**Kick-off: hard equipment case for the portable measuring system**

Our customers take a camera-based measuring system to building sites and factories, by car, van and air freight. They need a hard equipment case that keeps it dry and undamaged. We expect to sell 3,000 a year. It is a mid-priced product: cost matters, but a spoilt instrument costs the customer far more.

**Contents, 25 kg in all, nearly all of it the camera unit**
- Camera unit: 350 x 290 mm in plan, 200 mm high. It thins to 95 mm at its rear corners and 130 mm at its front ones. A 120 mm wide housing stands 30 mm proud at the rear and reaches 22 mm lower; another stands 25 mm proud in front.
- Hand probe: 345 x 80 x 150 mm overall; its front third is only 28 mm wide, and its last 55 mm at the rear slope down to 105 mm high.
- Flat carton: 340 x 262 x 28 mm, kept on edge, with a folder of papers beside it.

**Targets**
- Closed and ready to ship, it stays within an 800 x 600 mm half pallet and 420 mm of height.
- Empty mass is 12 kg at most.
- IP67 when shut, from -25 to +70 °C. It must open normally after a flight.
- One person carries it a short way, two carry it further. A gloved hand needs 90 mm of width and 35 mm of depth.
- It may be set down on its bottom, its back or one end.
- If two carriers drop it flat from 0.5 m, the camera unit may see 40 g at most.
- The user lowers the camera unit in from above with both hands, so the lid must stay open unaided.
- No closure needs more than 50 N, in gloves.
- It takes padlocks with a 6 mm shackle.

**Our means**
We are a medium-sized case maker with machining, sheet-metal work, thermoforming, injection moulding, foam conversion and an assembly hall. Toolmakers, rotational moulders, wire and rubber firms and fastener stockists are within reach.

# The design

## What the contents and the carriers ask for

Contents of 25 kg and a case of up to about 10 kg give a full weight of 350 N. The load cases are:

- one person, the case hanging from one handle: 350 N, or 700 N with a 2 g jolt;
- two people with a 2 g jolt: 350 N on each handle;
- a flat fall from 0.5 m;
- a flight. If the case is sealed at a cabin pressure 0.25 bar below the ground's, the air holds the lid down with 0.025 N/mm² x 633 x 473 mm = 7.5 kN. Nobody opens that by hand, so the case must breathe.

## A deep base under a shallow lid

The camera, probe and carton stand side by side in an opening of 620 x 460 mm. The camera sets the depth: 25 mm of foam floor, 72 mm of cradle, 197 mm for the 200 mm camera (nipped by 3 mm), 35 mm of lid pad and 25 mm of lid foam make 354 mm. With 50 mm instead of 25 mm for both the foam floor and the lid foam, the case would be 422 mm high, over the limit.

I put 296 mm of this in the base and 58 mm in the lid. Split in the middle, the carton would stand 110 mm out of the base, in the lid's way.

| Choice | Taken | Rejected, and why |
|---|---|---|
| Shell | injection-moulded PP | Rotational moulding doesn't hold a 3 mm tongue or 4 mm hinge bores; folded aluminium needs every lug, hinge and seal seat added |
| Front handle | folding | Fixed in its carrying position it makes the case about 630 mm wide; the pallet allows 600 |
| End handles | grip 50 mm from the pins | At the front handle's 92 mm, the stops take 2.9 kN instead of 1.6 kN |
| Latch | link pin 6 mm past centre | At 3 mm, the hook's pull has only half the arm to hold the lever shut |
| Foam | cut and welded layers | A moulded insert needs a new tool for each change of instrument |

## Keeping water out while the shell flexes

A tongue on the base, 3 mm wide and 5.4 mm high, enters a 10 mm deep groove in the lid and squeezes a 7 mm sponge cord by 2.4 mm, or 34%. The flanges then touch, so nobody can overtighten it. The cord fills about 80% of the space left to it. The tongue also ties the base's wall to the lid when the case hangs from its front handle.

I assume the cord pushes back 0.14 N/mm for each millimetre of squeeze. The hinge holds the rear; the other 1,540 mm of seal push with 1,540 x 0.14 x 2.4 = 520 N, or 130 N for each of four latches. I aim for about 200 N.

A bought membrane vent, M12 x 1.5 on an O-ring, equalises the pressure. It sits between the front handle's arms, with a notch of the foam behind it.

## A latch whose hook is its own spring

The lever turns on a 6 mm pin and carries the hook on a 4 mm link pin. The hook is moulded 1.4 mm short. Pressing the lever down stretches it over the lid's bead, and at dead centre it is stretched by 2.0 mm. The lever then rests on the wall, held there by the hook's pull.

I estimate 195 N of pull when shut, 25 N on the lever to close it and 18 N to open it. With rigid shells and no play, the peak pull would be about 430 N.

Guard ribs beside each latch stand 32 mm out, the lever 30 mm; on the ends they are still 31 mm out beside its 27 mm tail. The flange's eyes beside them are 8 mm, for the 6 mm shackle.

## Handles that fold, and feet that clear them

Each handle hangs on two 6 mm pins in four lugs, and ribs carry the load on to the rim and down the wall. A raised end handle lifts against its stops: 350 N x 50 / 11 mm = 1.6 kN on four lug noses, or about 9 MPa on 180 mm².

Two small ribs press 0.3 mm into each folded end grip. Without them the handle would swing down when the case is stood on that end.

On its back the case stands on four ribs 42 mm out; the lid's stop fins reach 38.3 mm. On its left end it stands on feet 34 mm out; the folded handle reaches 31.5 mm.

## A hinge without a long side core

The lid turns on two 4 mm pins, 299 mm long, through 19 knuckles. Slots that open upward and downward in turn form the bores, all but a short round hole at each end, so no long core has to be drawn along the hinge. Fins on the lid meet a bar on the base at 110°, where the lid's weight holds it open.

## Foam that stops the camera

Six cradles and two pads carry the camera on about 34,000 mm². If the 75 mm of foam under the camera at the pads crushes by half, the fall stops in 37.5 mm: 537.5 / 37.5 = 14.3 g on average. That is 250 N x 14.3 = 3.6 kN, or about 105 kPa. The peak will be higher, so a drop test decides.

Cradles, bars and pads in the lid hold the camera down. Tapered notches in the outside of the wall layers leave ribs that press on the shell.

## Materials and processes

| Pieces | Material | Process and what it asks |
|---|---|---|
| Base, lid | PP, impact copolymer grade for the cold | Injection moulding: 4 mm walls, 1° draft. Core pins form the base's latch and handle bores; only the vent's hole is drilled and tapped |
| Latch levers, hooks | PA6-GF30, for stiffness | Injection moulding, parted across the pins; holes finished to size |
| Handles | PP-GF30 | Injection moulding: H-section arms and a grooved bar, so no thick lumps |
| Grips | TPE | Overmoulded on the handle's bar |
| 16 pins | stainless steel 304 | Cut from wire and chamfered; hinge, latch and handle pins get a raised knurl at one end |
| 25 foam pieces | closed-cell polyethylene, about 30 kg/m³ | Layers routed, with rounded inside corners; blocks profile-cut on their side; all welded |
| Cord, vent, O-ring | bought | Standard sections and thread |

At 3,000 a year I accept two large moulds, because seal, hinge, guards and lugs then come with the shells.

## Order of assembly

1. Trim the shells; drill and tap the vent's boss; fit the vent and its ring.
2. Set the handles over their lugs. Drive their pins in from the corners, through holes in the ribs that cross their line.
3. Pin the hooks to the levers, then the latches to the base.
4. Press the cord into the lid, mesh the hinge and drive in its pins.
5. Weld each foam insert outside the case and press it in.
6. Latch the case and leak-test samples.

## Check against the brief

| Target | Verdict |
|---|---|
| 800 x 600 x 420 mm | Met: 687 x 538 x 372 mm over feet and folded handles |
| 12 kg empty | Met by estimate: about 8.3 kg (shells 6.0, foam 1.6, the rest 0.7). Foam above about 100 kg/m³ would break it |
| IP67, -25 to +70 °C | Not met in one carrier's jolt: by estimate, the seal opens for a moment. Otherwise to be tested, also hanging, and with cold drops |
| Opens after a flight | Vent fitted; to be tested |
| Room for a gloved hand | Met: 110 mm between the arms (90 needed), about 42 mm (35 needed) at the tightest place behind a raised end grip |
| Carrying, 350 N on each end handle, 700 N on the front one | Not met on the front handle: by estimate, the jolt opens the seal. Strength to be tested; about 9 MPa on the end lugs by calculation |
| Stands on bottom, back, one end | Met; the right end has no feet |
| 40 g in a 0.5 m fall | To be tested |
| Contents fit | Camera met: 350 x 290 mm in 356 x 296 mm, with foam lightly pressed on it. Carton and papers met: 28 mm in a 66 mm slot leaves 38 mm. Probe not shown: it is 80 mm wide, but its pocket's middle is 74 mm; measure it along its length and widen the pocket to suit. The two-handed hold, with 3 mm beside the camera's ends, has to be tried too |
| Lid stays open | Met: at 110° its middle is 254 x sin 20° = 87 mm behind the hinge |
| 50 N a closure | Met by estimate: 25 N |
| 6 mm padlocks | Met: eight pairs of eyes |
| Mid price | Not costed; moulds and pieces have to be priced for 3,000 a year before release |

These weak spots stay open:

- **Seal while hanging.** I estimate that the front rim bulges by 11 mm and the lid lifts by 1.65 mm between the front latches. The cord keeps 0.75 mm of squeeze, or 11%. In a 2 g jolt the lid would lift about twice as far, 3.3 mm, which is more than the cord's 2.4 mm, so the seal would open for a moment. At rest, the shells' flex leaves about 21% at the rear corners, and less after long creep; how much less, at up to 70 °C, has to be worked out before release.
- **Latch.** It opens with about 18 N, which is light. A deeper toggle would stretch the hook further. Work out whether a drop can throw the lever open; if so, it needs a catch. The stretched hook also relaxes: calculate whether, after hot storage, it still pulls the 130 N that the seal needs.
- **Open lid.** It has no stay. Someone leaning on its edge with 60 N puts 60 x 500 / 9.5 = 3.2 kN on the stop fins, and the knuckles' necks may yield. The case can't be released without a strap at each end, from lid to base, which tightens just before the fins touch and is fixed without piercing the sealed walls.
- **Front handle.** Folded, it stands 35.5 mm out, proud of the guard ribs, so it takes knocks itself. With one carrier's jolt it bears 700 N; before release, the front rim has to be stiffened until the seal stays shut under that load, and the handle, its lugs and the tongue's hold in the lid have to be proven for it. The model doesn't have the stiffer front rim or the lid's two straps yet.
- **Foam.** Between the camera's cavity and the left notch only 15 mm is left. The camera rests on this strip when the case stands on that end: calculate its sag, and make the 27 mm notch shallower if it is too weak.

design.py (build123d, millimetres) builds the pieces and their assembly, and ends with product, the parts list, where each made piece names the folder of its shop programs. Its other words: bodies: what moves as one, the first standing still; joins: how the copies of a body hold; joints: a tree, each at 0 in the pose drawn; stops: copies that meet at the end of a range; order: each copy with the way it comes from, and how far; show: about six seconds of the product at work; limbs: a latch, tab or flap that bends as part of its piece; carries: the load of its use; yearly: how many are made in a year; spec: the ratings, loads, sizes and flows of such a product; tolerances: datums, sizes and fits that matter, by piece. Part 1 of 2:

FILE: design.py
"""Watertight transport case with toggle latches, folding handles and a fitted foam insert."""
from functools import cache
from math import acos, atan2, cos, degrees, radians, sin, tan

from build123d import *


# Shells. Heights count from the rim; "out" counts outward from the inside opening.
LENGTH, WIDTH, CORNER_R = 620, 460, 18
BASE_DEPTH = 296
LID_DEPTH = 58
WALL, FLOOR_R, DRAFT, RIB_DRAFT = 4, 10, 1, 0.5
RUNNER, RUNNER_W, SPRUE_BOSS_D = 5, 2.5, 5  # ribs under the floor and over the lid
RIM_Z = BASE_DEPTH + WALL + RUNNER
FLANGE_OUT, FLANGE_T, GUARD_OUT, TOE_OUT, TOE_R = 16, 3.5, 33, 9, 12
SUNK = 1  # how far a rib's profile stops short of the flange's rim face, or reaches into the lug that it joins
RIB_T, BASE_RIB_T, GUSSET_T, RIB_IN = 4, 5.5, 3, 20  # thinner than the tabs that they carry
BASE_GUARD_H, LID_GUARD_H, GUARD_R = 70, 44, 20  # the guard ribs keep their full height beside the latches
END_RIB_RUN, END_RIB_OUT = 90, 8  # on the base's ends they then fall back, above the hand on a raised handle
EYE_D, EYE_OUT, EYE_OFFSET, EYE_LUG_END, EYE_LUG_R = 8, 23, 33.5, 44, 12
WING_END = (12, 106)  # where the outer front eye lugs run into the corners
FOOT_Y, FENDER_Y, FOOT_W, FOOT_OUT = 150, 189, 8, 34  # two pairs of ribs on the left end
WAIST_OUT, WAIST_RUN, SOLE_H = 26, 80, 50  # the base's inner pair stands proud of latch and handle at the rim and again at the floor
REAR_FOOT_OUT, REAR_FOOT_TOP, REAR_FOOT_FROM = 42, -8, 200  # ribs under the lid's outer knuckles, which stand proud of the hinge
PANEL_W, PANEL_H, PANEL_T = 204, 82, 0.5  # raised panel over the front handle
PANEL_RIB_OUT = 15  # ribs on that panel take the handle's pull to the rim, since a thick panel would void

# Seal: the lid's groove takes a 7 mm sponge cord, which the base's tongue squeezes by 34% when the flanges touch.
# The tongue also ties the base's wall to the lid when the case hangs from its front handle.
SEAL_OUT, CORD_D, TONGUE_W, TONGUE_H = 6.5, 7, 3, 5.4
GROOVE_W, GROOVE_DEPTH, BAND_OUT, BAND_H, BAND_R = 6.4, 10, 13, 13.5, 3.5  # the band round the groove is rounded to clear the hooks

# Hinge
OPEN = 110
HINGE_OUT, KNUCKLE_R, KNUCKLE_GAP, STRAP = 24, 6, 0.6, 9
SHUT_OFF = 4  # the angle at which steel of core and cavity meets
KNUCKLE_EDGES = (24, 71, 118, 166, 187, 213, 234, 256, 279, 301)
SKIRT_H, GUSSET_H, STOP_FROM, STOP_TO = 16, 100, 7, 12  # lid stops
HINGE_Y = WIDTH / 2 + HINGE_OUT

# Pins: each is tight in one piece and free in the other. The knurl at the driven end is drawn plain
PIN_D, LATCH_PIN_D, HANDLE_PIN_D, PLAY, PIN_CHAMFER, KNURL_L = 4, 6, 6, 0.2, 0.5, 5
TIGHT = 0.1  # the base's bores clear the shanks of hinge and latch pins, and grip only their raised knurls
PASSAGE = 1  # how much wider than a pin are the holes in the ribs that cross its line
SNUG, HANDLE_KNURL = 0.04, 0.07  # link pin and the handle pin's raised knurl in the reamed holes of the glass-filled pieces, which bear less than the shells

# Latches: a toggle whose link pin passes 6 mm beyond the line from bead to hub.
# The hook is its spring: stretched over the bead, it pulls with about 200 N and keeps the flanges together.
LATCH_X, LATCH_GAP, LATCH_W, SPINE_W, LATCH_T = 201.5, 41, 40, 14, 4
HUB_OUT, HUB_Z, HUB_R, HUB_W, CRANK, CRANK_LEAN = 20, -14, 5, 41.6, 17, 18
BEAD_OUT, BEAD_Z, BEAD_R = 19, 10, 2
LEVER_L, SHOULDER_OUT, TAIL_OUT, WEB_FEET = 54, 30, 27, (-7, 4)
STRETCH, BOW = 1.4, 1.7  # how much too short the hook is moulded; its room to bow toward the hub
CLAW, CLAW_T, TAB_L, TAB_R = 2, 2.6, 21, 60
LEVER_FREE, LEVER_MAX, HOOK_SWING, HOOK_MAX, HEAD_MAX = 76, 197.5, 90, 96, 12  # the lift that frees the claw; travels
LINK = Vector(-CRANK * sin(radians(CRANK_LEAN)), 0, -CRANK * cos(radians(CRANK_LEAN)))  # from the hub
BEAD = Vector(BEAD_OUT - HUB_OUT, 0, BEAD_Z - HUB_Z)  # from the hub
SEAT = BEAD - LINK - Vector(0, 0, STRETCH)  # the bead's place in the slack hook, from the link pin
HOOK_IN = HUB_R + BOW - LINK.X
HOOK_OUT = HOOK_IN + LATCH_T
HEAD = Vector(HOOK_IN + LATCH_T / 2, 0, SEAT.Z / 2)  # the middle of the length that bows

# Handles
FRONT_PIVOT, HANDLE_DROP, HANDLE_R, HANDLE_SWING = (22, -100), 92, 8.5, 90  # pivots: out, height
END_PIVOT, END_DROP = (18, -115), 50  # the end handles lift against their stops, so they are short
LUG_YS, LUG_T, LUG_PLAY, LUG_H = (69, 88), 11, 0.4, 14
LUG_CORE, LUG_SKIN = 3.5, 2.5  # a slot cores each lug out from outside
NOSE_FROM, NOSE = 8, 0.5  # the lug's nose stops the handle's heel from this height over the pin upward
LUG_RIB_T, LUG_RIB_RUN = 3.5, 50  # two ribs run from each lug to the floor, behind the handle
TAB_OUT, TAB_W = 30, 9  # rounded tabs and ribs at the rim, over the end handles' lugs
ARM_IN, ARM_OUT, ARM_T, ARM_R, ARM_WALL, FINGER_R = 55, 102, 22, 14, 3.5, 7.5
GRIP_H, GRIP_SKIN, GRIP_STEP = 28, 2.5, 0.3
CATCH_Y, CATCH_OUT, CATCH_H, CATCH_R = 50, 26, 16, 2  # two catches, one each side of the hand, keep an end handle folded
CATCH_PRESS = 0.3  # how far they press into the folded grip; it clicks past their noses with 0.7
KEY_W, KEY_PITCH = 3, 6.5  # grooves core the bar out and key the grip to it
PIN_X = HANDLE_R - ARM_T / 2  # the pins lie toward the wall from the handle's middle, which lengthens the heel that stops it

# Vent: M12 x 1.5 thread, 10 long, as for screw-in membrane vents. It breathes through a notch of the foam.
VENT_X, VENT_Z, VENT_D, VENT_PITCH, VENT_THREAD_L, VENT_BOSS_D, VENT_SEAT_OUT = 25, -120, 12, 1.5, 10, 19, 9
VENT_HEAD_D, VENT_HEAD_H, VENT_BORE, RING_CORD, RING_SQUEEZED = 18, 7, 6, 1.5, 1.2

# Foam
CUT_R, FINE_R = 7, 5  # inside corners of the routed foam
FOAM_FIT, BEVEL = 1.5, 6
FLOOR_T, PLANK, TOP_T = 25, 55, 45
FACE_T, BACK_T = 30, 25
CAVITY_X, CAVITY_L, CAVITY_W = -90, 356, 296
RECESS_L, RECESS_W = CAVITY_L - 4, CAVITY_W - 4  # the lid's blocks swing into the cavity with room to spare
BAY_L, BAY_DEPTH, BAY_R, BAY_CORNER_X, BAY_END_X = 174, 33, 30, -29, 30
STEP_L, STEP_DEPTH, STEP_R = 130, 28, 10
LONG_NOTCHES = ((-134, 86, 60, 36), (0, 64, 40, 31), (134, 86, 60, 36))  # from the cavity's middle; mouth, root, depth
END_NOTCHES = ((-168, 42, 8, 25), (-15, 147, 113, 27), (168, 42, 8, 25))
POCKET_X, POCKET_REAR = 153, 204
POCKET_SIDE = ((42, POCKET_REAR, CUT_R), (42, 146, CUT_R), (37, 141, 2), (37, -15, 15), (28, -34, CUT_R), (15, -34, 3), (15, -150, CUT_R))  # half width, y, radius
SLOT_X0, SLOT_X1 = 220, 286
FLARE_X, FLARE_YS, FLARE_R = 202, (-80, -52), 20  # the slot widens for the fingers
FLOOR_HOLE, FLOOR_HOLE_D = (-134, 103), 12
CRADLE_L = 90
BASE_CRADLE = ((0, 115), (25, 115), (37, 90), (CRADLE_L, 72))  # from the wall; height
LID_CRADLE = ((0, 95), (22, 95), (33, 58), (53, 47), (CRADLE_L, 43))
LID_BAR = ((0, 61), (53, 61), (125, 28))
PAD, PAD_X = 50, -81
LID_PAD_L, LID_PAD_H, LID_PAD_Y = 76, 35, 30
WINDOW_L, WINDOW_W, WINDOW_Y, WINDOW_R, WINDOW_FLARE = 104, 78, -132, 10, 12
LID_BAY_DEPTH, LID_BAY_R = 30, 12
LID_SLOT_W, LID_SLOT_Y0, LID_SLOT_Y1 = 68, -22, 134
HOLD_T, HOLD_DOWN = 50, ((198, 88), (145, 45), (105, 36), (55, 31), (10, 18))  # y; height
BOX, BOX_AT = (28, 340, 262), (260, -10)  # length and height
FLOOR_Z = -BASE_DEPTH + FLOOR_T
RECESS_Z = LID_DEPTH - BACK_T


def station(side, along=0):
    """A place on the inside opening: x points out of the case, y along its wall."""
    turn, half = {"right": (0, LENGTH), "rear": (90, WIDTH), "left": (180, LENGTH), "front": (-90, WIDTH)}[side]
    return Rot(0, 0, turn) * Pos(half / 2, along)


LATCHES = [station("front", -LATCH_X), station("front", LATCH_X), station("left"), station("right")]
LATCH_SIDES = (-1, 1, -1, 1)  # their pins come from the nearest corner, or from the rear
HANDLES = [station("front"), station("left"), station("right")]
HANDLE_AXES = [place * Pos(out, 0, z) for place, (out, z) in zip(HANDLES, (FRONT_PIVOT, END_PIVOT, END_PIVOT))]
LUGS = [side * y for side in (-1, 1) for y in LUG_YS]
FEET, FENDERS = ([station("left", side * y) for side in (-1, 1)] for y in (FOOT_Y, FENDER_Y))
EDGES = [-x for x in KNUCKLE_EDGES[::-1]] + list(KNUCKLE_EDGES)
SPANS = [((a + b) / 2, b - a - KNUCKLE_GAP) for a, b in zip(EDGES, EDGES[1:])]
BASE_KNUCKLES = [(y, length, (y == SPANS[-1][0]) - (y == SPANS[0][0])) for y, length in SPANS[::2]]  # with their outer end, if any
LID_KNUCKLES = SPANS[1::2]
REAR_FEET = [y for y, _ in LID_KNUCKLES if abs(y) > REAR_FOOT_FROM]
HINGE = station("rear") * Pos(HINGE_OUT, 0)
VENT_AT = Vector(VENT_X, -WIDTH / 2 - VENT_SEAT_OUT, VENT_Z)
HINGE_END = KNUCKLE_EDGES[-1] - KNUCKLE_GAP / 2
GUARD_Y = (LATCH_GAP + RIB_T) / 2 + PLAY
HINGE_PIN_L, LATCH_PIN_L, LINK_PIN_L, HANDLE_PIN_L = int(HINGE_END) - 1, LATCH_GAP + 2 * BASE_RIB_T + 1, LATCH_W, ARM_OUT - ARM_IN - 1


def way(place, *direction):
    """A direction of this place, in the frame that it stands in."""
    return list((place * Pos(*direction)).position - place.position)


def slope(height, angle=DRAFT):
    return height * tan(radians(angle))


def rim(out):
    """The opening's outline, moved outward."""
    with BuildSketch() as shape:
        RectangleRounded(LENGTH + 2 * out, WIDTH + 2 * out, CORNER_R + out)
    return shape.face()


def outline(*points):
    """A polygon of points (x, y), or (x, y, r) for a rounded corner."""
    with BuildSketch() as shape:
        with BuildLine():
            Polyline(*[p[:2] for p in points], close=True)
        make_face()
        for p in points:
            if len(p) > 2:
                fillet(shape.vertices().sort_by_distance((*p[:2], 0))[0], p[2])
    face = shape.face()
    return face if face.normal_at().Z > 0 else -face


def symmetric(middle, side):
    """An outline from the points of its right side, mirrored about x = middle."""
    return outline(*[(middle + x, *rest) for x, *rest in side], *[(middle - x, *rest) for x, *rest in side[::-1]])


def drafted(profile, height, angle=DRAFT, plane=Plane.XY):
    """The profile drawn from the plane to this height, narrowing by the angle."""
    with BuildPart() as body:
        with BuildSketch(plane):
            add(profile)
        extrude(amount=height)
        sides = [face for face in body.faces() if abs(face.normal_at().dot(plane.z_dir)) < 0.5]
        draft(sides, plane, angle if height > 0 else -angle)
    return body.part


def plate(profile, thick, across=False):
    """A drafted rib with this profile in x and z. It thins away from z = 0, or outward if a side core forms it."""
    size = profile.bounding_box()
    run = size.size.X + 2 if across else max(size.max.Y, -size.min.Y) + 1
    root, edge = thick / 2, thick / 2 - slope(run, RIB_DRAFT)
    with BuildPart() as rib:
        with BuildSketch(Plane.XZ):
            add(profile)
        extrude(amount=thick, both=True)
        with BuildSketch(Plane((size.min.X - 1, 0, 0), x_dir=(0, -1, 0)) if across else Plane.YZ):
            Polygon((root, 0), (edge, run), (-edge, run), (-root, 0), (-edge, -run), (edge, -run), align=None)
        extrude(amount=LENGTH, both=True, mode=Mode.INTERSECT)
    return rib.part


def ring(width):
    """The outline of the seal's tongue or groove."""
    with BuildSketch() as shape:
        add(rim(SEAL_OUT + width / 2))
        add(rim(SEAL_OUT - width / 2), mode=Mode.SUBTRACT)
    return shape.face()


def tub(depth, out):
    """The drafted body of a shell below its rim: its inside, or with out = WALL its outside."""
    with BuildPart() as body:
        add(drafted(rim(out), -depth - out))
        fillet(body.faces().sort_by(Axis.Z)[0].edges(), FLOOR_R + out)
    return body.part


@cache
def flange():
    """The rim's flange with its padlock eyes and tabs."""
    near = LATCH_GAP / 2
    plain = [(GUARD_OUT, EYE_LUG_END, EYE_LUG_R), (0, EYE_LUG_END)]
    wing = [(GUARD_OUT, EYE_LUG_END + 3, EYE_LUG_R), WING_END, (0, WING_END[1])]
    with BuildSketch() as plan:
        add(rim(FLANGE_OUT))
        for place, corner in zip(LATCHES, (-1, 1, 0, 0)):
            for s in (-1, 1):
                add(place * outline(*[(x, s * y, *r) for x, y, *r in [(0, near), (GUARD_OUT, near), *(wing if s == corner else plain)]]))
        with Locations(*[place * Pos(TAB_OUT / 2, y) for place in HANDLES[1:] for y in LUGS]):
            SlotOverall(TAB_OUT, TAB_W)
        with Locations(*[place * Pos(GUARD_OUT / 2, 0) for place in FEET + FENDERS]):
            RectangleRounded(GUARD_OUT, FOOT_W, 1)
        with Locations(*[place * Pos(EYE_OUT, s * EYE_OFFSET) for place in LATCHES for s in (-1, 1)]):
            Circle(EYE_D / 2, mode=Mode.SUBTRACT)
    return drafted(plan.face(), -FLANGE_T, RIB_DRAFT)


def runners(depth):
    """The low ribs across the floor, which meet but do not cross, and the boss for the sprue in its middle."""
    with BuildSketch() as plan:
        with Locations((0, GUARD_Y), (0, -GUARD_Y)):
            Rectangle(LENGTH - 2 * (RIB_IN - SUNK), RUNNER_W)
        with Locations((LATCH_X, 0), (-LATCH_X, 0)):
            Rectangle(2 * GUARD_Y, WIDTH, mode=Mode.SUBTRACT)
        with Locations(*[(x + s * GUARD_Y, 0) for x in (-LATCH_X, LATCH_X) for s in (-1, 1)]):
            Rectangle(RUNNER_W, WIDTH - 2 * (RIB_IN - SUNK))
        Circle(SPRUE_BOSS_D / 2)
    return [Pos(0, 0, -depth) * drafted(face, -WALL - RUNNER) for face in plan.faces()]


def shell(depth, across):
    """What base and lid have in common: tub, flange, runners, the latches' guard ribs and the ribs on the left end.
    across: side cores form the ribs, as on the base."""
    low, tip = -(depth + WALL + RUNNER), GUARD_OUT - 0.2
    thick, full = (BASE_RIB_T, BASE_GUARD_H) if across else (RIB_T, LID_GUARD_H)
    root = [(-RIB_IN, low), (-RIB_IN, -SUNK), (tip, -SUNK)]
    top = [*root, (tip - slope(full, RIB_DRAFT), -full, GUARD_R)]
    front = end = plate(outline(*top, (TOE_OUT, low, TOE_R)), thick, across)
    fender = foot = plate(outline(*root, (tip - 0.1, -FLANGE_T - SUNK), (TOE_OUT, low, TOE_R)), thick, across)
    if across:
        end = plate(outline(*top, (END_RIB_OUT, -END_RIB_RUN), (WALL + 2, low, TOE_R)), thick, across)
        foot = plate(outline((-RIB_IN, low), (-RIB_IN, 0), (FOOT_OUT, 0), (FOOT_OUT, -2 * FLANGE_T), (WAIST_OUT, -WAIST_RUN), (WAIST_OUT, low + SOLE_H + WAIST_RUN),
                             (FOOT_OUT, low + SOLE_H), (FOOT_OUT, low, TOE_R)), thick, across)
    guards = [place * Pos(0, s * (LATCH_GAP / 2 + PLAY + thick / 2)) * rib for place, rib in zip(LATCHES, (front, front, end, end)) for s in (-1, 1)]
    return [tub(depth, WALL), flange(), *runners(depth), *guards, *[place * foot for place in FEET], *[place * fender for place in FENDERS]]


def straps(length):
    """The middles of the odd number of equal straps that make up a knuckle."""
    count = 2 * round((length / STRAP - 1) / 2) + 1
    return [(k - (count - 1) / 2) * length / count for k in range(count)]


@cache
def pin_slots(length, up, whole=0):
    """A knuckle's slots, which open down (-1) and up (1) in turn and so form its bore without a side core.
    They widen toward their mouths, so that neighbouring blades shut on a slope. whole: the end whose strap has no slot."""
    r, mouth, ys, slots = (PIN_D + PLAY) / 2, up * (KNUCKLE_R + 1), straps(length), []
    half, flare = length / len(ys) / 2, slope(KNUCKLE_R + 1, SHUT_OFF)
    for y in ys[up > 0::2]:
        if not whole or y != whole * ys[-1]:
            a, b = y - half - (y == ys[0]) * KNUCKLE_GAP / 2, y + half + (y == ys[-1]) * KNUCKLE_GAP / 2
            with BuildPart() as slot:
                with BuildSketch(Plane.XZ):
                    Circle(r)
                    add(outline((-r, 0), (r, 0), (r + 0.3, mouth), (-r - 0.3, mouth)))
                extrude(amount=length, both=True)
                with BuildSketch(Plane.YZ):
                    add(outline((a - flare, mouth), (b + flare, mouth), (b - flare, -mouth), (a + flare, -mouth)))
                extrude(amount=KNUCKLE_R, both=True, mode=Mode.INTERSECT)
            slots.append(slot.part)
    return slots


@cache
def knuckle(length, whole=0):
    """A hinge knuckle on a neck that lies below the rim."""
    with BuildSketch() as profile:
        Circle(KNUCKLE_R)
        add(outline((0, 0), (BAND_OUT - HINGE_OUT - 0.5, 0), (BAND_OUT - HINGE_OUT - 0.5, -WALL), (0, -WALL)))
    with BuildPart() as body:
        add(plate(profile.sketch, length))
        add(pin_slots(length, -1, whole) + pin_slots(length, 1), mode=Mode.SUBTRACT)
        if whole:
            add(pin_seat(length, whole), mode=Mode.SUBTRACT)
    return body.part


def pin_seat(length, end):
    """The round hole in the hinge's outermost strap, which grips the pin's knurl."""
    return Solid.make_cylinder((PIN_D + PLAY) / 2, length / len(straps(length)) + KNUCKLE_GAP, Plane((0, end * length / 2, 0), (0, 0, -1), (0, -end, 0)))


def fin_places():
    """Where the lid's stop fins lie along the hinge."""
    return [y + strap for y, length in LID_KNUCKLES for strap in straps(length)[::2]]


def hinge_skirt():
    """The bar under the base's rear flange that stops the lid, with a gusset behind each of the lid's inner fins and a foot between each pair of outer ones."""
    inner, outer = FLANGE_OUT - WALL, FLANGE_OUT
    bar = outline((inner, 0), (outer, 0), (outer - slope(SKIRT_H, RIB_DRAFT), -SKIRT_H), (inner + slope(SKIRT_H), -SKIRT_H))
    top = [(0, -SUNK), (outer - SUNK, -SUNK), (outer - SUNK, SUNK - SKIRT_H)]
    gusset = plate(outline(*top, (WALL / 2, -GUSSET_H), (0, -GUSSET_H)), WALL)
    root = plate(outline(*top, (0, -SKIRT_H - SUNK)), BASE_RIB_T)
    foot = plate(outline((-RIB_IN, -RIM_Z), (-RIB_IN, REAR_FOOT_TOP + 1), (REAR_FOOT_OUT, REAR_FOOT_TOP, 3), (REAR_FOOT_OUT, -RIM_Z, TOE_R)), BASE_RIB_T, across=True)
    return [station("rear") * plate(bar, LENGTH - 2 * (CORNER_R + SUNK)), *[station("rear", y) * rib for y in REAR_FEET for rib in (root, foot)],
            *[station("rear", y) * gusset for y in fin_places() if abs(y) < REAR_FOOT_FROM]]


def handle_lug(out, z, drop, rim_out):
    """A lug whose nose stops the raised handle. Ribs take its load up to the rim and down the wall; these stand into the arm's pocket and stop the hanging handle."""
    tip, top, under, toe, half = out + HANDLE_R, z + LUG_H, z - HANDLE_R, FLOOR_R - BASE_DEPTH, LUG_CORE / 2
    high, low = out - PIN_X - ARM_WALL / 2 - 0.1, out - HANDLE_R - 1
    with BuildPart() as lug:
        add(plate(outline((0, top + 0.3), (tip, top, 0.5), (tip, z + NOSE_FROM), (tip - NOSE, z + NOSE_FROM - 1), (tip - NOSE, under + 0.3, HANDLE_R - NOSE), (0, under)), LUG_T, across=True))
        core = outline((-half, under - SUNK), (half, under - SUNK), (half, top - LUG_SKIN), (-half, top - LUG_SKIN))
        add(drafted(core, -tip, RIB_DRAFT, Plane.YZ.offset(tip + SUNK)), mode=Mode.SUBTRACT)
    lower = plate(outline((-WALL, under + SUNK), (high, under + SUNK), (high, under - HANDLE_R), (low, z - drop + GRIP_H / 2 + ARM_WALL), (low, toe + LUG_RIB_RUN), (-WALL, toe)), LUG_RIB_T, across=True)
    upper = plate(outline((0, -SUNK), (rim_out, -SUNK), (tip - 3, top - SUNK), (0, top - SUNK)), GUSSET_T, across=True)
    return [lug.part, *[Pos(0, s * (LUG_CORE + LUG_RIB_T) / 2) * lower for s in (-1, 1)], upper]

def handle_catch(out, z, drop):
    """A rib over the folded handle's soft grip. The grip rises as it swings out, so it has to squeeze past the nose, and the rib needs no undercut."""
    middle, crown = out - PIN_X, z - drop + GRIP_H / 2 - GRIP_STEP
    root = crown - CATCH_PRESS - slope(middle)
    nose = root + slope(CATCH_OUT)
    return plate(outline((0, root), (CATCH_OUT, nose, CATCH_R), (CATCH_OUT, nose + 2 * CATCH_R, CATCH_R), (0, root + CATCH_H)), LUG_RIB_T, across=True)

def core_pins():
    """Stepped core pins, each with its way out along the wall. They form the bores for latch and handle pins,
    and a wider hole in every rib that crosses their line, through which those pins are later driven."""
    def core(place, side, d, start, step):
        with BuildPart() as rod:
            with BuildSketch():
                add(outline(*[(r, side * y) for r, y in ((0, start), ((d + PLAY) / 2, start), ((d + PLAY) / 2, step), ((d + PASSAGE) / 2, step), ((d + PASSAGE) / 2, LENGTH), (0, LENGTH))]))
            revolve(axis=Axis.Y)
        return place * rod.part, way(place, 0, side, 0)

    reach = LATCH_PIN_L / 2 + SUNK
    return ([core(place * Pos(HUB_OUT, 0, HUB_Z), side, LATCH_PIN_D, -reach, reach) for place, side in zip(LATCHES, LATCH_SIDES)]
            + [core(place, side, HANDLE_PIN_D, ARM_IN, ARM_OUT) for place in HANDLE_AXES for side in (-1, 1)])


@cache
def base_moulding():
    """The base as it leaves the mould, before the vent's hole is drilled and tapped."""
    proud, front = WALL + PANEL_T, Plane.XZ.offset(WIDTH / 2)
    panel = outline((0, -SUNK), (proud, -SUNK), (proud - slope(PANEL_H), -PANEL_H), (0, -PANEL_H - WALL))
    with BuildPart() as tongue:
        add(drafted(ring(TONGUE_W), TONGUE_H, 3))
        fillet(tongue.faces().sort_by(Axis.Z)[-1].edges(), 1)
    with BuildSketch() as boss:
        with Locations((VENT_X, VENT_Z)):
            Circle(VENT_BOSS_D / 2)
            Circle((VENT_D - VENT_PITCH - 1) / 2, mode=Mode.SUBTRACT)
    vent_core = drafted(Face(boss.face().inner_wires()[0]), VENT_SEAT_OUT + WALL, -DRAFT, front.offset(-WALL))
    front_lug, end_lug = handle_lug(*FRONT_PIVOT, HANDLE_DROP, PANEL_RIB_OUT), handle_lug(*END_PIVOT, END_DROP, TAB_OUT - 2)
    lugs = [place * Pos(0, y) * feature for place, lug in zip(HANDLES, (front_lug, end_lug, end_lug)) for y in LUGS for feature in lug]
    catches = [place * Pos(0, s * CATCH_Y) * handle_catch(*END_PIVOT, END_DROP) for place in HANDLES[1:] for s in (-1, 1)]
    with BuildPart() as base:
        add(shell(BASE_DEPTH, across=True))
        add([*hinge_skirt(), *lugs, *catches, HANDLES[0] * plate(panel, PANEL_W, across=True), drafted(boss.face(), VENT_SEAT_OUT, 3, front)])
        add([tub(BASE_DEPTH, 0), vent_core, *[rod for rod, _ in core_pins()]], mode=Mode.SUBTRACT)
        add([tongue.part, *[HINGE * Pos(0, y) * knuckle(length, whole) for y, length, whole in BASE_KNUCKLES]])
    return base.part


def make_base():
    with BuildPart() as base:
        add(base_moulding())
        add(Solid.make_cylinder(VENT_D / 2, VENT_SEAT_OUT + WALL, Plane(VENT_AT, z_dir=(0, 1, 0))), mode=Mode.SUBTRACT)
    return base.part


def stop_fin():
    """A fin on the lid's knuckles, whose face lies on the base's skirt when the lid is open."""
    a, gap, root = radians(OPEN), HINGE_OUT - FLANGE_OUT, KNUCKLE_R / 2
    near, far = [(-gap * cos(a) + t * sin(a), gap * sin(a) + t * cos(a)) for t in (STOP_FROM, STOP_TO)]
    return plate(outline((root, KNUCKLE_R - SUNK), near, far, (far[0] + 0.3, 0), (root, SUNK - KNUCKLE_R)), WALL)


def latch_ledge():
    """A trough and a round bead between two guard ribs of the lid."""
    inner, outer, crest, trough, r = BEAD_OUT - BEAD_R, BEAD_OUT + BEAD_R, -BEAD_Z - BEAD_R, 0.5 - FLANGE_T, BEAD_R - 0.1
    profile = outline((BAND_OUT - SUNK, 0), (outer + slope(BEAD_Z), 0), (outer, crest, r), (inner, crest, r), (inner - slope(BEAD_Z), trough), (BAND_OUT - SUNK, trough))
    return plate(profile, 2 * GUARD_Y)


def make_lid():
    """Built rim up like the base, then mirrored into its closed position."""
    neck, ledge, fin = HINGE_OUT - KNUCKLE_R + SUNK, latch_ledge(), stop_fin()
    gusset = plate(outline((0, -SUNK), (TAB_OUT - 2, -SUNK), (TAB_OUT - 2.1, -FLANGE_T - SUNK), (0, FLOOR_R - LID_DEPTH)), GUSSET_T)
    brace = plate(outline((0, -SUNK), (neck, -SUNK), (neck - 0.1, -KNUCKLE_R), (WALL - SUNK, FLOOR_R - LID_DEPTH), (0, FLOOR_R - LID_DEPTH)), GUSSET_T)
    with BuildPart() as band:
        add(drafted(rim(BAND_OUT), -BAND_H))
        fillet(band.faces().sort_by(Axis.Z)[0].edges(), BAND_R)
    with BuildPart() as lid:
        add(shell(LID_DEPTH, across=False))
        add([band.part, *[place * ledge for place in LATCHES],
             *[place * Pos(0, y) * gusset for place in HANDLES[1:] for y in LUGS],
             *[station("rear", y) * brace for y in fin_places()]])
        add([tub(LID_DEPTH, 0), drafted(ring(GROOVE_W), -GROOVE_DEPTH)], mode=Mode.SUBTRACT)
        add([*[HINGE * Pos(0, y) * knuckle(length) for y, length in LID_KNUCKLES],
             *[HINGE * Pos(0, y) * fin for y in fin_places()]])
        mirror(about=Plane.XY, mode=Mode.REPLACE)
    return lid.part


def make_gasket():
    with BuildPart() as gasket:
        with BuildSketch(Plane.XZ):
            with Locations((LENGTH / 2 + SEAL_OUT, 0)):
                Circle(CORD_D / 2)
        sweep(path=rim(SEAL_OUT).wire())
    return gasket.part


def make_latch_lever():
    """About its hub, as latched. Two webs carry the shoulder, onto which the hook falls open; the heel meets the wall."""
    shoulder, face, tip = LINK.Z - HOOK_OUT, SHOULDER_OUT - HUB_OUT, TAIL_OUT - HUB_OUT
    under, heel = shoulder - LATCH_T, WALL - HUB_OUT - slope(-HUB_Z - shoulder)
    with BuildSketch() as hub:
        Circle(HUB_R)
    tail = outline((heel, shoulder), (face, shoulder, 3), (tip, -LEVER_L, 1.6), (tip - LATCH_T, -LEVER_L, 1.6), (face - LATCH_T - 0.5, under, 2), (heel, under))
    with BuildSketch() as spine:
        with Locations((LINK.X, LINK.Z)):
            Circle(HUB_R)
        for end in [(0, 0), *[(LINK.X + foot, shoulder - SUNK) for foot in WEB_FEET]]:
            web = [(LINK.X, LINK.Z), end]
            add(outline(*[(x + LATCH_T / 2, z) for x, z in web], *[(x - LATCH_T / 2, z) for x, z in web[::-1]]))
    with BuildPart() as lever:
        add([drafted(profile, width / 2, RIB_DRAFT, Plane.XZ) for profile, width in ((hub.face(), HUB_W), (tail, LATCH_W), (spine.face(), SPINE_W))])
        mirror(about=Plane.XZ)
        with BuildSketch(Plane.XZ):
            Circle((LATCH_PIN_D + PLAY) / 2)
            with Locations((LINK.X, LINK.Z)):
                Circle((PIN_D + PLAY) / 2)
        extrude(amount=LATCH_W, both=True, mode=Mode.SUBTRACT)
    return lever.part


def hook_gap():
    """The room between the hook's ears, for the lever's spine."""
    half, top = SPINE_W / 2 + 0.25, HUB_R + 2
    with BuildPart() as gap:
        with BuildSketch(Plane.XY.offset(top)):
            Rectangle(4 * HOOK_OUT, 2 * half)
        extrude(amount=-4 * top, taper=-RIB_DRAFT)
    return gap.part


def make_latch_hook():
    """About its link pin, upright and slack. The claw drops behind the lid's bead."""
    seat, claw = SEAT.Z + BEAD_R, SEAT.X - BEAD_R - 0.2
    nose, top = claw - CLAW_T, seat + LATCH_T
    with BuildSketch() as profile:
        Circle(HUB_R)
        add(outline((2, 4), (HOOK_IN, 7, 8), (HOOK_IN, seat, 1.5), (claw, seat, 1), (claw, seat - CLAW, 0.8), (nose, seat - CLAW, 0.8), (nose, top + 1, 3),
                    (HOOK_IN, seat + TAB_L + 3), (HOOK_IN + 2.5, seat + TAB_L + 1), (nose + 3.6, top, 0.8), (HOOK_OUT, top, 3), (HOOK_OUT, 3.5, 6), (2, -3.5)))
    with BuildPart() as hook:
        add(drafted(profile.face(), LATCH_W / 2, RIB_DRAFT, Plane.XZ))
        mirror(about=Plane.XZ)
        with BuildSketch(Plane.YZ):
            with Locations((0, seat + TAB_L - TAB_R)):
                Circle(TAB_R)
                Rectangle(2 * TAB_R, TAB_R, align=(Align.CENTER, Align.MAX))
        extrude(amount=2 * HOOK_OUT, both=True, mode=Mode.INTERSECT)
        add(hook_gap(), mode=Mode.SUBTRACT)
        Cylinder(PIN_D / 2, LATCH_W, rotation=(90, 0, 0), mode=Mode.SUBTRACT)
    return hook.part


@cache
def handle_moulding(drop):
    """Hanging, at the height of its pins, before their holes are made. Each arm is an H section with three fingers; the bar is grooved under the grip."""
    end, web, half = -drop - GRIP_H / 2, ARM_WALL / 2, ARM_T / 2
    a, b, top = ARM_IN + ARM_WALL, ARM_OUT - ARM_WALL, -HANDLE_R - ARM_WALL
    fingers = [sum(LUG_YS) / 2 + k * (LUG_YS[1] - LUG_YS[0]) for k in (-1, 0, 1)]
    with BuildSketch() as arm:
        add(outline((ARM_IN, HANDLE_R + 1), (ARM_OUT, HANDLE_R + 1), (ARM_OUT, end, ARM_R), (ARM_IN, end)))
        with Locations(*[(y, HANDLE_R) for y in LUG_YS]):
            Rectangle(LUG_T + LUG_PLAY, 4 * HANDLE_R, mode=Mode.SUBTRACT)
    with BuildSketch() as pockets:
        add(outline((a, top, 1), (b, top, 1), (b, end + ARM_WALL, ARM_R - ARM_WALL), (a, end + ARM_WALL, 1)))
        with Locations(((a + b) / 2, -drop + GRIP_H / 2)):
            Rectangle(b - a, 3, mode=Mode.SUBTRACT)
        with Locations(*[(y, 1 - HANDLE_R) for y in fingers]):
            SlotOverall(6, 3, rotation=90)
    with BuildSketch() as beside_pin:
        with Locations(*[(y, -1) for y in fingers]):
            SlotOverall(12, 2.5, rotation=90)
    with BuildSketch() as over_ribs:
        with Locations(*[(y, top) for y in LUG_YS]):
            Rectangle(LUG_T + 1, 2 * ARM_WALL + 1)
    with BuildPart() as handle:
        add(drafted(arm.face(), half, RIB_DRAFT, Plane.YZ))
        with BuildSketch(Plane.XZ):  # the fingers are round; the floors of the gaps between them are the heel
            add(outline((0, 0), (ARM_T, 0), (ARM_T, ARM_T), (0, ARM_T)))
            SlotOverall(ARM_T, 2 * FINGER_R, mode=Mode.SUBTRACT)
        extrude(amount=-ARM_OUT - 1, mode=Mode.SUBTRACT)
        add([drafted(pocket, web - half, DRAFT, Plane.YZ.offset(half)) for pocket in pockets.faces()], mode=Mode.SUBTRACT)
        with BuildSketch(Plane.XZ):
            with Locations((0, -drop)):
                SlotOverall(GRIP_H - 2 * GRIP_SKIN, ARM_T - 2 * GRIP_SKIN, rotation=90)
                split(bisect_by=Plane.YZ)
            with Locations(*[(0, k * KEY_PITCH - drop) for k in (-1, 0, 1)]):
                add(outline((web, -KEY_W / 2, 1), (half, -KEY_W / 2 - 0.3), (half, KEY_W / 2 + 0.3), (web, KEY_W / 2, 1)), mode=Mode.SUBTRACT)
        extrude(amount=-ARM_IN - 1)
        mirror(about=Plane.YZ)
        add([drafted(slot, -HANDLE_R + 1, DRAFT, Plane.YZ.offset(half)) for slot in beside_pin.faces()], mode=Mode.SUBTRACT)
        add([drafted(notch, half - web, DRAFT, Plane.YZ.offset(-half)) for notch in over_ribs.faces()], mode=Mode.SUBTRACT)
        mirror(about=Plane.XZ)
    return handle.part


def make_handle(drop=HANDLE_DROP):
    with BuildPart() as handle:
        add(handle_moulding(drop))
        with Locations((PIN_X, 0, 0)):
            Cylinder(HANDLE_PIN_D / 2, 2 * ARM_OUT + 2, rotation=(90, 0, 0), mode=Mode.SUBTRACT)
    return handle.part


def make_grip(drop=HANDLE_DROP):
    with BuildPart() as grip:
        with BuildSketch(Plane.XZ):
            with Locations((0, -drop)):
                SlotOverall(GRIP_H - 2 * GRIP_STEP, ARM_T - 2 * GRIP_STEP, rotation=90)
        extrude(amount=ARM_IN + 0.5, both=True)
        add(handle_moulding(drop), mode=Mode.SUBTRACT)
    return grip.part


def make_end_handle():
    return make_handle(END_DROP)


def make_end_grip():
    return make_grip(END_DROP)


def pin(d, length, raised=0):
    """Along z from its driven end, whose knurl stands so much over the shank."""
    r, knurl, c = d / 2, (d + raised) / 2, PIN_CHAMFER
    step = [(knurl, KNURL_L), (r, KNURL_L + c)] if raised else []
    with BuildPart() as rod:
        with BuildSketch(Plane.XZ):
            add(outline((0, 0), (knurl - c, 0), (knurl, c), *step, (r, length - c), (r - c, length), (0, length)))
        revolve(axis=Axis.Z)
    return rod.part


def make_hinge_pin():
    return pin(PIN_D, HINGE_PIN_L, PLAY + TIGHT)


def make_latch_pin():
    return pin(LATCH_PIN_D, LATCH_PIN_L, PLAY + TIGHT)


def make_link_pin():
    return pin(PIN_D + SNUG, LINK_PIN_L)


def make_handle_pin():
    return pin(HANDLE_PIN_D, HANDLE_PIN_L, HANDLE_KNURL)


def make_vent():
    """Its seat is z = 0 and its thread points down; the membrane and the air slots of the head are not drawn"""
    with BuildPart() as vent:
        with BuildSketch():
            RegularPolygon(VENT_HEAD_D / 2, 6, major_radius=False)
        extrude(amount=VENT_HEAD_H / 2)
        Cylinder(VENT_HEAD_D / 2 - 0.5, VENT_HEAD_H, align=(Align.CENTER, Align.CENTER, Align.MIN))
        Cylinder(VENT_D / 2 + RING_CORD + 0.3, RING_SQUEEZED, align=(Align.CENTER, Align.CENTER, Align.MIN), mode=Mode.SUBTRACT)
        with Locations((0, 0, -VENT_THREAD_L)):
            Cylinder(VENT_D / 2, VENT_THREAD_L + RING_SQUEEZED, align=(Align.CENTER, Align.CENTER, Align.MIN))
            Cylinder(VENT_BORE / 2, VENT_THREAD_L + VENT_HEAD_H / 2, align=(Align.CENTER, Align.CENTER, Align.MIN), mode=Mode.SUBTRACT)
    return vent.part


def make_vent_ring():
    with BuildPart() as ring:
        Torus((VENT_D + RING_CORD) / 2, RING_CORD / 2)
    return ring.part


def foam_layer(thick, depth, pocket):
    """A wall layer of the base's insert, sized to press on the shell at this depth."""
    out = FOAM_FIT - slope(depth)
    x0, x1, y, bay = CAVITY_X - CAVITY_L / 2, CAVITY_X + CAVITY_L / 2, CAVITY_W / 2, CAVITY_X - BAY_L / 2
    a, b = CAVITY_X - STEP_L / 2, CAVITY_X + STEP_L / 2
    with BuildPart() as layer:
        with BuildSketch():
            add(rim(out))
            notches = [(station("rear", -CAVITY_X - at), *size) for at, *size in LONG_NOTCHES] + [(station("front", CAVITY_X + at), *size) for at, *size in LONG_NOTCHES]
            for place, mouth, root, deep in notches + [(station("left", -at), *size) for at, *size in END_NOTCHES]:
                add(place * outline((0, -mouth / 2), (0, mouth / 2), (-deep, root / 2, CUT_R), (-deep, -root / 2, CUT_R)), mode=Mode.SUBTRACT)
            add(outline((x0, -y, CUT_R), (a, -y, STEP_R), (a, -y - STEP_DEPTH, CUT_R), (b, -y - STEP_DEPTH, CUT_R), (b, -y, STEP_R), (x1, -y, CUT_R), (x1, y, CUT_R),
                        (BAY_END_X, y, CUT_R), (BAY_CORNER_X, y + BAY_DEPTH, CUT_R), (bay, y + BAY_DEPTH, BAY_R), (bay, y, 2), (x0, y, CUT_R)), mode=Mode.SUBTRACT)
            add(outline((SLOT_X0, POCKET_REAR, CUT_R), (SLOT_X1, POCKET_REAR, CUT_R), (SLOT_X1, -POCKET_REAR, CUT_R), (FLARE_X, -POCKET_REAR, CUT_R),
                        (FLARE_X, FLARE_YS[0], FLARE_R), (SLOT_X0, FLARE_YS[1], FLARE_R)), mode=Mode.SUBTRACT)
            if pocket:
                add(symmetric(POCKET_X, POCKET_SIDE), mode=Mode.SUBTRACT)
        extrude(amount=thick)
    return layer.part


def make_top_layer():
    return foam_layer(TOP_T, -FLOOR_Z - 3 * PLANK, True)


def make_upper_layer():
    return foam_layer(PLANK, -FLOOR_Z - 3 * PLANK, True)


def make_lower_layer():
    return foam_layer(PLANK, -FLOOR_Z - PLANK, False)  # floor of the shaped pocket


def make_foam_floor():
    with BuildPart() as floor:
        with BuildSketch():
            add(rim(FOAM_FIT - slope(BASE_DEPTH)))
        extrude(amount=FLOOR_T)
        chamfer(floor.faces().sort_by(Axis.Z)[0].edges(), BEVEL)
        with Locations(FLOOR_HOLE):
            Hole(FLOOR_HOLE_D / 2)
    return floor.part


def make_lid_back():
    with BuildPart() as back:
        with BuildSketch():
            add(rim(FOAM_FIT - slope(LID_DEPTH)))
        extrude(amount=BACK_T)
        chamfer(back.faces().sort_by(Axis.Z)[-1].edges(), BEVEL)
        with BuildSketch():
            with Locations((CAVITY_X, WINDOW_Y)):
                RectangleRounded(WINDOW_L, WINDOW_W, WINDOW_R)
        extrude(amount=BACK_T, mode=Mode.SUBTRACT)
    return back.part


def make_lid_face():
    y, w, front = RECESS_W / 2, WINDOW_L / 2, WINDOW_Y - WINDOW_W / 2
    side = [(w, front, WINDOW_R), (w, -y - WINDOW_FLARE), (w + WINDOW_FLARE, -y), (RECESS_L / 2, -y, FINE_R), (RECESS_L / 2, y, FINE_R), (BAY_L / 2, y), (BAY_L / 2, y + LID_BAY_DEPTH, LID_BAY_R)]
    with BuildPart() as face:
        with BuildSketch():
            add(rim(FOAM_FIT - slope(LID_DEPTH - BACK_T)))
            add(symmetric(CAVITY_X, side), mode=Mode.SUBTRACT)
            with Locations((POCKET_X, (LID_SLOT_Y0 + LID_SLOT_Y1) / 2)):
                RectangleRounded(LID_SLOT_W, LID_SLOT_Y1 - LID_SLOT_Y0, FINE_R, mode=Mode.SUBTRACT)
        extrude(amount=FACE_T)
    return face.part


def foam_block(top, thick, ends=4, bends=12):
    """A slice lying on its side: a flat foot along x, and this contour over it."""
    with BuildPart() as block:
        with BuildSketch():
            add(outline((top[0][0], 0), (*top[0], ends), *[(*p, bends) for p in top[1:-1]], (*top[-1], ends), (top[-1][0], 0)))
        extrude(amount=thick / 2, both=True)
    return block.part


def make_base_cradle():
    return foam_block(BASE_CRADLE, PLANK)


def make_lid_cradle():
    return foam_block(LID_CRADLE, PLANK)


def make_lid_bar():
    return foam_block(LID_BAR, TOP_T)


def make_base_pad():
    return foam_block(((0, PAD), (PAD, PAD)), PAD)


def make_lid_pad():
    return foam_block(((-LID_PAD_L / 2, LID_PAD_H), (LID_PAD_L / 2, LID_PAD_H)), FACE_T, ends=8)

def make_hold_down():
    step = LID_SLOT_Y1 - CUT_R  # it steps out of the slot onto the face
    (rear, high), *middle, (front, low) = HOLD_DOWN
    with BuildPart() as block:
        with BuildSketch():
            add(outline((front, 0), (step, 0), (step, FACE_T, CUT_R), (rear, FACE_T), (rear, high, 2), *[(*p, 40) for p in middle], (front, low, 2)))
        extrude(amount=HOLD_T / 2, both=True)
    return block.part


def make_accessory_box():
    with BuildPart() as box:
        Box(*BOX, align=(Align.CENTER, Align.CENTER, Align.MIN))
        fillet(box.edges(), 2)
    return box.part

# Places
BASE = Pos(0, 0, RIM_Z)
LID = BASE * Pos(0, HINGE_Y) * Rot(-OPEN, 0, 0) * Pos(0, -HINGE_Y)
LEVERS = [BASE * place * Pos(HUB_OUT, 0, HUB_Z) for place in LATCHES]
HOOKS = [place * Pos(LINK) * Rot(0, HOOK_SWING, 0) for place in LEVERS]
PIVOTS = [BASE * place for place in HANDLE_AXES]
HANGING = [place * Pos(-PIN_X, 0) for place in PIVOTS]
VENT = BASE * Pos(VENT_AT) * Rot(90, 0, 0)
FLOOR, RECESS = BASE * Pos(0, 0, FLOOR_Z), LID * Pos(0, 0, RECESS_Z)
BASE_SLICE_YS = [CAVITY_W / 2 - PLANK / 2, CAVITY_W / 2 - 1.5 * PLANK, PLANK / 2 - CAVITY_W / 2]  # the front pair, under the lid's bars
LID_SLICE_YS = [RECESS_W / 2 - PLANK / 2, RECESS_W / 2 - 1.5 * PLANK]


def at_walls(ys, up):
    """Slices standing up (1) at the left and right walls of the cavity, or hanging down (-1) at those of the recess."""
    half = (CAVITY_L if up > 0 else RECESS_L) / 2
    return [Pos(CAVITY_X + s * half, y) * Rot(0, 0, 90 + 90 * s) * Rot(90 * up, 0, 0) for s in (-1, 1) for y in ys]


def driven(side, start):
    """A pin driven along y from this side, with its end at start."""
    return Pos(0, side * start) * Rot(90 * side, 0, 0)


if __name__ == "__main__":
    lever, hook, end_handle, end_grip = make_latch_lever(), make_latch_hook(), make_end_handle(), make_end_grip()
    hinge_pin, latch_pin, link_pin, handle_pin = make_hinge_pin(), make_latch_pin(), make_link_pin(), make_handle_pin()
    lower, upper, base_cradle, base_pad = make_lower_layer(), make_upper_layer(), make_base_cradle(), make_base_pad()
    lid_cradle, lid_bar, lid_pad = make_lid_cradle(), make_lid_bar(), make_lid_pad()
    assembly = Compound(children=[
        BASE * make_base(),  # Base-1
        LID * make_lid(),  # Lid-1
        LID * Pos(0, 0, GROOVE_DEPTH - CORD_D / 2) * make_gasket(),  # Gasket-1
        *[BASE * HINGE * driven(s, HINGE_END) * hinge_pin for s in (1, -1)],  # Hinge pin
        *[place * lever for place in LEVERS],  # Latch lever
        *[place * hook for place in HOOKS],  # Latch hook
        *[place * driven(side, LATCH_PIN_L / 2) * latch_pin for place, side in zip(LEVERS, LATCH_SIDES)],  # Latch pin
        *[place * driven(1, LINK_PIN_L / 2) * link_pin for place in HOOKS],  # Link pin
        HANGING[0] * make_handle(),  # Handle-1
        HANGING[0] * make_grip(),  # Grip-1
        *[place * end_handle for place in HANGING[1:]],  # End handle
        *[place * end_grip for place in HANGING[1:]],  # End grip
        *[place * driven(s, ARM_OUT - 0.2) * handle_pin for place in PIVOTS for s in (1, -1)],  # Handle pin
        VENT * make_vent(),  # Vent-1
        VENT * Pos(0, 0, RING_SQUEEZED / 2) * make_vent_ring(),  # Vent ring-1
        FLOOR * Pos(0, 0, -FLOOR_T) * make_foam_floor(),  # Foam floor-1
        *[FLOOR * Pos(0, 0, k * PLANK) * lower for k in (0, 1)],  # Lower layer
        *[FLOOR * Pos(0, 0, k * PLANK) * upper for k in (2, 3)],  # Upper layer
        FLOOR * Pos(0, 0, 4 * PLANK) * make_top_layer(),  # Top layer-1
        *[FLOOR * place * base_cradle for place in at_walls(BASE_SLICE_YS, 1)],  # Base cradle
        *[FLOOR * Pos(PAD_X + s * PAD / 2, CAVITY_W / 2 + BAY_DEPTH - PAD) * Rot(0, 0, 90) * Rot(90, 0, 0) * base_pad for s in (-1, 1)],  # Base pad
        RECESS * make_lid_back(),  # Lid back-1
        RECESS * Pos(0, 0, -FACE_T) * make_lid_face(),  # Lid face-1
        *[RECESS * place * lid_cradle for place in at_walls(LID_SLICE_YS, -1)],  # Lid cradle
        *[RECESS * place * lid_bar for place in at_walls([(TOP_T - RECESS_W) / 2], -1)],  # Lid bar
        *[RECESS * Pos(CAVITY_X, LID_PAD_Y + k * FACE_T) * Rot(-90, 0, 0) * lid_pad for k in (0.5, 1.5)],  # Lid pad
        RECESS * Pos(POCKET_X, 0) * Rot(0, 0, 90) * Rot(-90, 0, 0) * make_hold_down(),  # Hold-down-1
        FLOOR * Pos(*BOX_AT) * make_accessory_box(),  # Accessory box-1
    ])


pieces = {}
for names, material, finish in (
        (("Base", "Lid"), "PP", "#26272a plastic"),
        (("Handle", "End handle"), "PP-GF30", "#26272a plastic"),
        (("Latch lever", "Latch hook"), "PA6-GF30", "#28292c plastic"),
        (("Grip", "End grip"), "TPE", "black rubber"),
        (("Hinge pin", "Latch pin", "Link pin", "Handle pin"), "stainless steel 304", "stainless steel"),
        (("Foam floor", "Lower layer", "Upper layer", "Top layer", "Base cradle", "Base pad", "Lid back", "Lid face", "Lid cradle", "Lid bar", "Lid pad", "Hold-down"), "foam", "#77767a foam")):
    for name in names:
        pieces[name] = {"folder": name.lower().replace(" ", "_").replace("-", "_"), "material": material, "finish": finish}
pieces |= {
    "Gasket": {"bought": f"closed-cell neoprene sponge cord {CORD_D} mm, joined into a ring", "material": "foam", "finish": "black rubber"},
    "Vent": {"bought": "membrane pressure vent M12 x 1.5, IP67", "material": "PA6", "finish": "black plastic", "threads": [{"male": True, "d": VENT_D, "pitch": VENT_PITCH, "from": [0, 0, 0], "to": [0, 0, -VENT_THREAD_L]}]},
    "Vent ring": {"bought": "ORING 12x1.5"},
    "Accessory box": {"bought": "flat accessory carton", "material": "card", "finish": "white paint", "grams": 400, "prop": True},
}


def copies(name, count):
    return [f"{name}-{k + 1}" for k in range(count)]


def latches(lift, swing, bend=0):
    """All four latches at these angles."""
    return {f"{name} {k}": value for k in range(1, 5) for name, value in (("lever", lift), ("hook", swing - HOOK_SWING), ("head", bend))}


def hooked(lift):
    """All four latches with their claws over the beads, and their levers lifted so far."""
    to_bead, arm = BEAD - LINK.rotate(Axis.Y, -lift), SEAT - HEAD
    spread = ((to_bead.length + 0.1) ** 2 - HEAD.length ** 2 - arm.length ** 2) / (2 * HEAD.length * arm.length)
    bend = max(0, HEAD.get_angle(arm) - degrees(acos(spread)))
    seat = HEAD + arm.rotate(Axis.Y, bend)
    return latches(lift, lift + degrees(atan2(to_bead.X, to_bead.Z) - atan2(seat.X, seat.Z)), bend)


def pin_in(name, place, side):
    """A pin is fed in from the case's corner, through the ribs that cross its line."""
    return {"put": [name], "from": way(place, 0, side, 0), "travel": WIDTH / 2 + LATCH_PIN_L}


UP, INSIDE = [0, 0, 1], way(LID, 0, 0, -1)
STACK = ["Foam floor-1", *copies("Lower layer", 2), *copies("Upper layer", 2), "Top layer-1"]
BASE_BLOCKS = copies("Base cradle", 6) + copies("Base pad", 2)
LID_BLOCKS = copies("Lid cradle", 4) + copies("Lid bar", 2) + copies("Lid pad", 2) + ["Hold-down-1"]
bodies = {"base": ["Base-1"], "lid": ["Lid-1", "Gasket-1", "Lid back-1", "Lid face-1", *LID_BLOCKS]}
joints = [{"name": "lid", "type": "hinge", "on": "base", "moves": "lid", "at": [0, HINGE_Y, RIM_Z], "axis": [1, 0, 0], "range": [0, OPEN], "holds_by": "hand"}]
stops = [{"joint": "lid", "at": at, "between": ["Lid-1", "Base-1"]} for at in (0, OPEN)]
joins = [
    ["Lid face-1", "Lid back-1", "weld"], ["Accessory box-1", "Foam floor-1", "rests"],
    *[[name, "Lid-1", "press"] for name in ("Gasket-1", "Lid back-1", "Lid face-1")],
    *[[name, "Base-1", "press"] for name in copies("Hinge pin", 2) + copies("Latch pin", 4) + STACK],
    *[[a, b, "weld"] for a, b in zip(STACK[1:], STACK)],
    *[[name, "Foam floor-1", "weld"] for name in BASE_BLOCKS],
    *[[name, "Lid back-1", "weld"] for name in LID_BLOCKS],
]
order = [{"put": ["Base-1"]}, {"put": ["Vent ring-1"], "from": [0, -1, 0], "travel": 20}, {"put": ["Vent-1"], "from": [0, -1, 0], "travel": 30}]
for k, (place, handle, grip) in enumerate(zip(PIVOTS, ["Handle-1", *copies("End handle", 2)], ["Grip-1", *copies("End grip", 2)]), 1):
    pins = [f"Handle pin-{2 * k - 1}", f"Handle pin-{2 * k}"]
    bodies[f"handle {k}"] = [handle, grip, *pins]
    joins += [[grip, handle, "overmould"], *[[name, handle, "press"] for name in pins]]
    # let go, a raised handle falls back; the end handles' grips then wedge under the base's catches, which keep them folded
    joints.append({"name": f"handle {k}", "type": "hinge", "on": "base", "moves": f"handle {k}", "at": list(place.position), "axis": way(place, 0, -1, 0), "range": [0, HANDLE_SWING], "holds_by": "hand"})
    stops += [{"joint": f"handle {k}", "at": at, "between": [handle, "Base-1"]} for at in (0, HANDLE_SWING)]
    order += [{"group": handle, "steps": [{"put": [handle]}, {"put": [grip], "from": [0, 0, -1], "travel": GRIP_H}]},  # the grip is moulded on, not pushed on
              {"put": [f"@{handle}"], "from": way(place, 1, 0, 0), "travel": 40}, *[pin_in(name, place, side) for name, side in zip(pins, (1, -1))]]
for k, (place, side, hub, link) in enumerate(zip(LATCHES, LATCH_SIDES, LEVERS, HOOKS), 1):
    lever, hook, link_pin = f"Latch lever-{k}", f"Latch hook-{k}", f"Link pin-{k}"
    bodies |= {f"lever {k}": [lever], f"hook {k}": [hook, link_pin]}
    joins.append([link_pin, hook, "press"])
    joints += [  # open, both swing free; latched, the stretched hook holds the lever past centre
        {"name": f"lever {k}", "type": "hinge", "on": "base", "moves": f"lever {k}", "at": list(hub.position), "axis": way(place, 0, -1, 0), "range": [0, LEVER_MAX], "holds_by": "hand"},
        {"name": f"hook {k}", "type": "hinge", "on": f"lever {k}", "moves": f"hook {k}", "at": list(link.position), "axis": way(place, 0, 1, 0), "range": [-HOOK_MAX, 0], "holds_by": "hand"}]
    stops += [{"joint": f"lever {k}", "at": 0, "between": [lever, "Base-1"]}, {"joint": f"hook {k}", "at": 0, "between": [hook, lever]}]
    order += [{"group": f"latch {k}", "steps": [{"put": [lever]}, {"put": [hook], "from": way(link, 0, 0, 1), "travel": 40}, {"put": [link_pin], "from": way(place, 0, 1, 0), "travel": LINK_PIN_L + 5}]},
              {"put": [f"@latch {k}"], "from": way(place, 1, 0, 0), "travel": 50}, pin_in(f"Latch pin-{k}", place, side)]
order += [
    {"group": "lid", "steps": [{"put": ["Lid-1"]}, {"put": ["Gasket-1"], "from": INSIDE, "travel": 20}]},
    {"put": ["@lid"], "from": UP, "travel": 40},
    *[{"put": [name], "from": way(HINGE, 0, side, 0), "travel": HINGE_PIN_L + 5} for name, side in zip(copies("Hinge pin", 2), (1, -1))],
    {"group": "base foam", "steps": [{"put": STACK[:1]}, *[{"put": [name], "from": UP, "travel": 300} for name in STACK[1:] + BASE_BLOCKS]]},
    {"put": ["@base foam"], "from": UP, "travel": 320},
    {"group": "lid foam", "steps": [{"put": ["Lid back-1"]}, *[{"put": [name], "from": INSIDE, "travel": 100} for name in ["Lid face-1", *LID_BLOCKS]]]},
    {"put": ["@lid foam"], "from": INSIDE, "travel": 80},
    {"put": ["Accessory box-1"], "from": UP, "travel": 300},
]
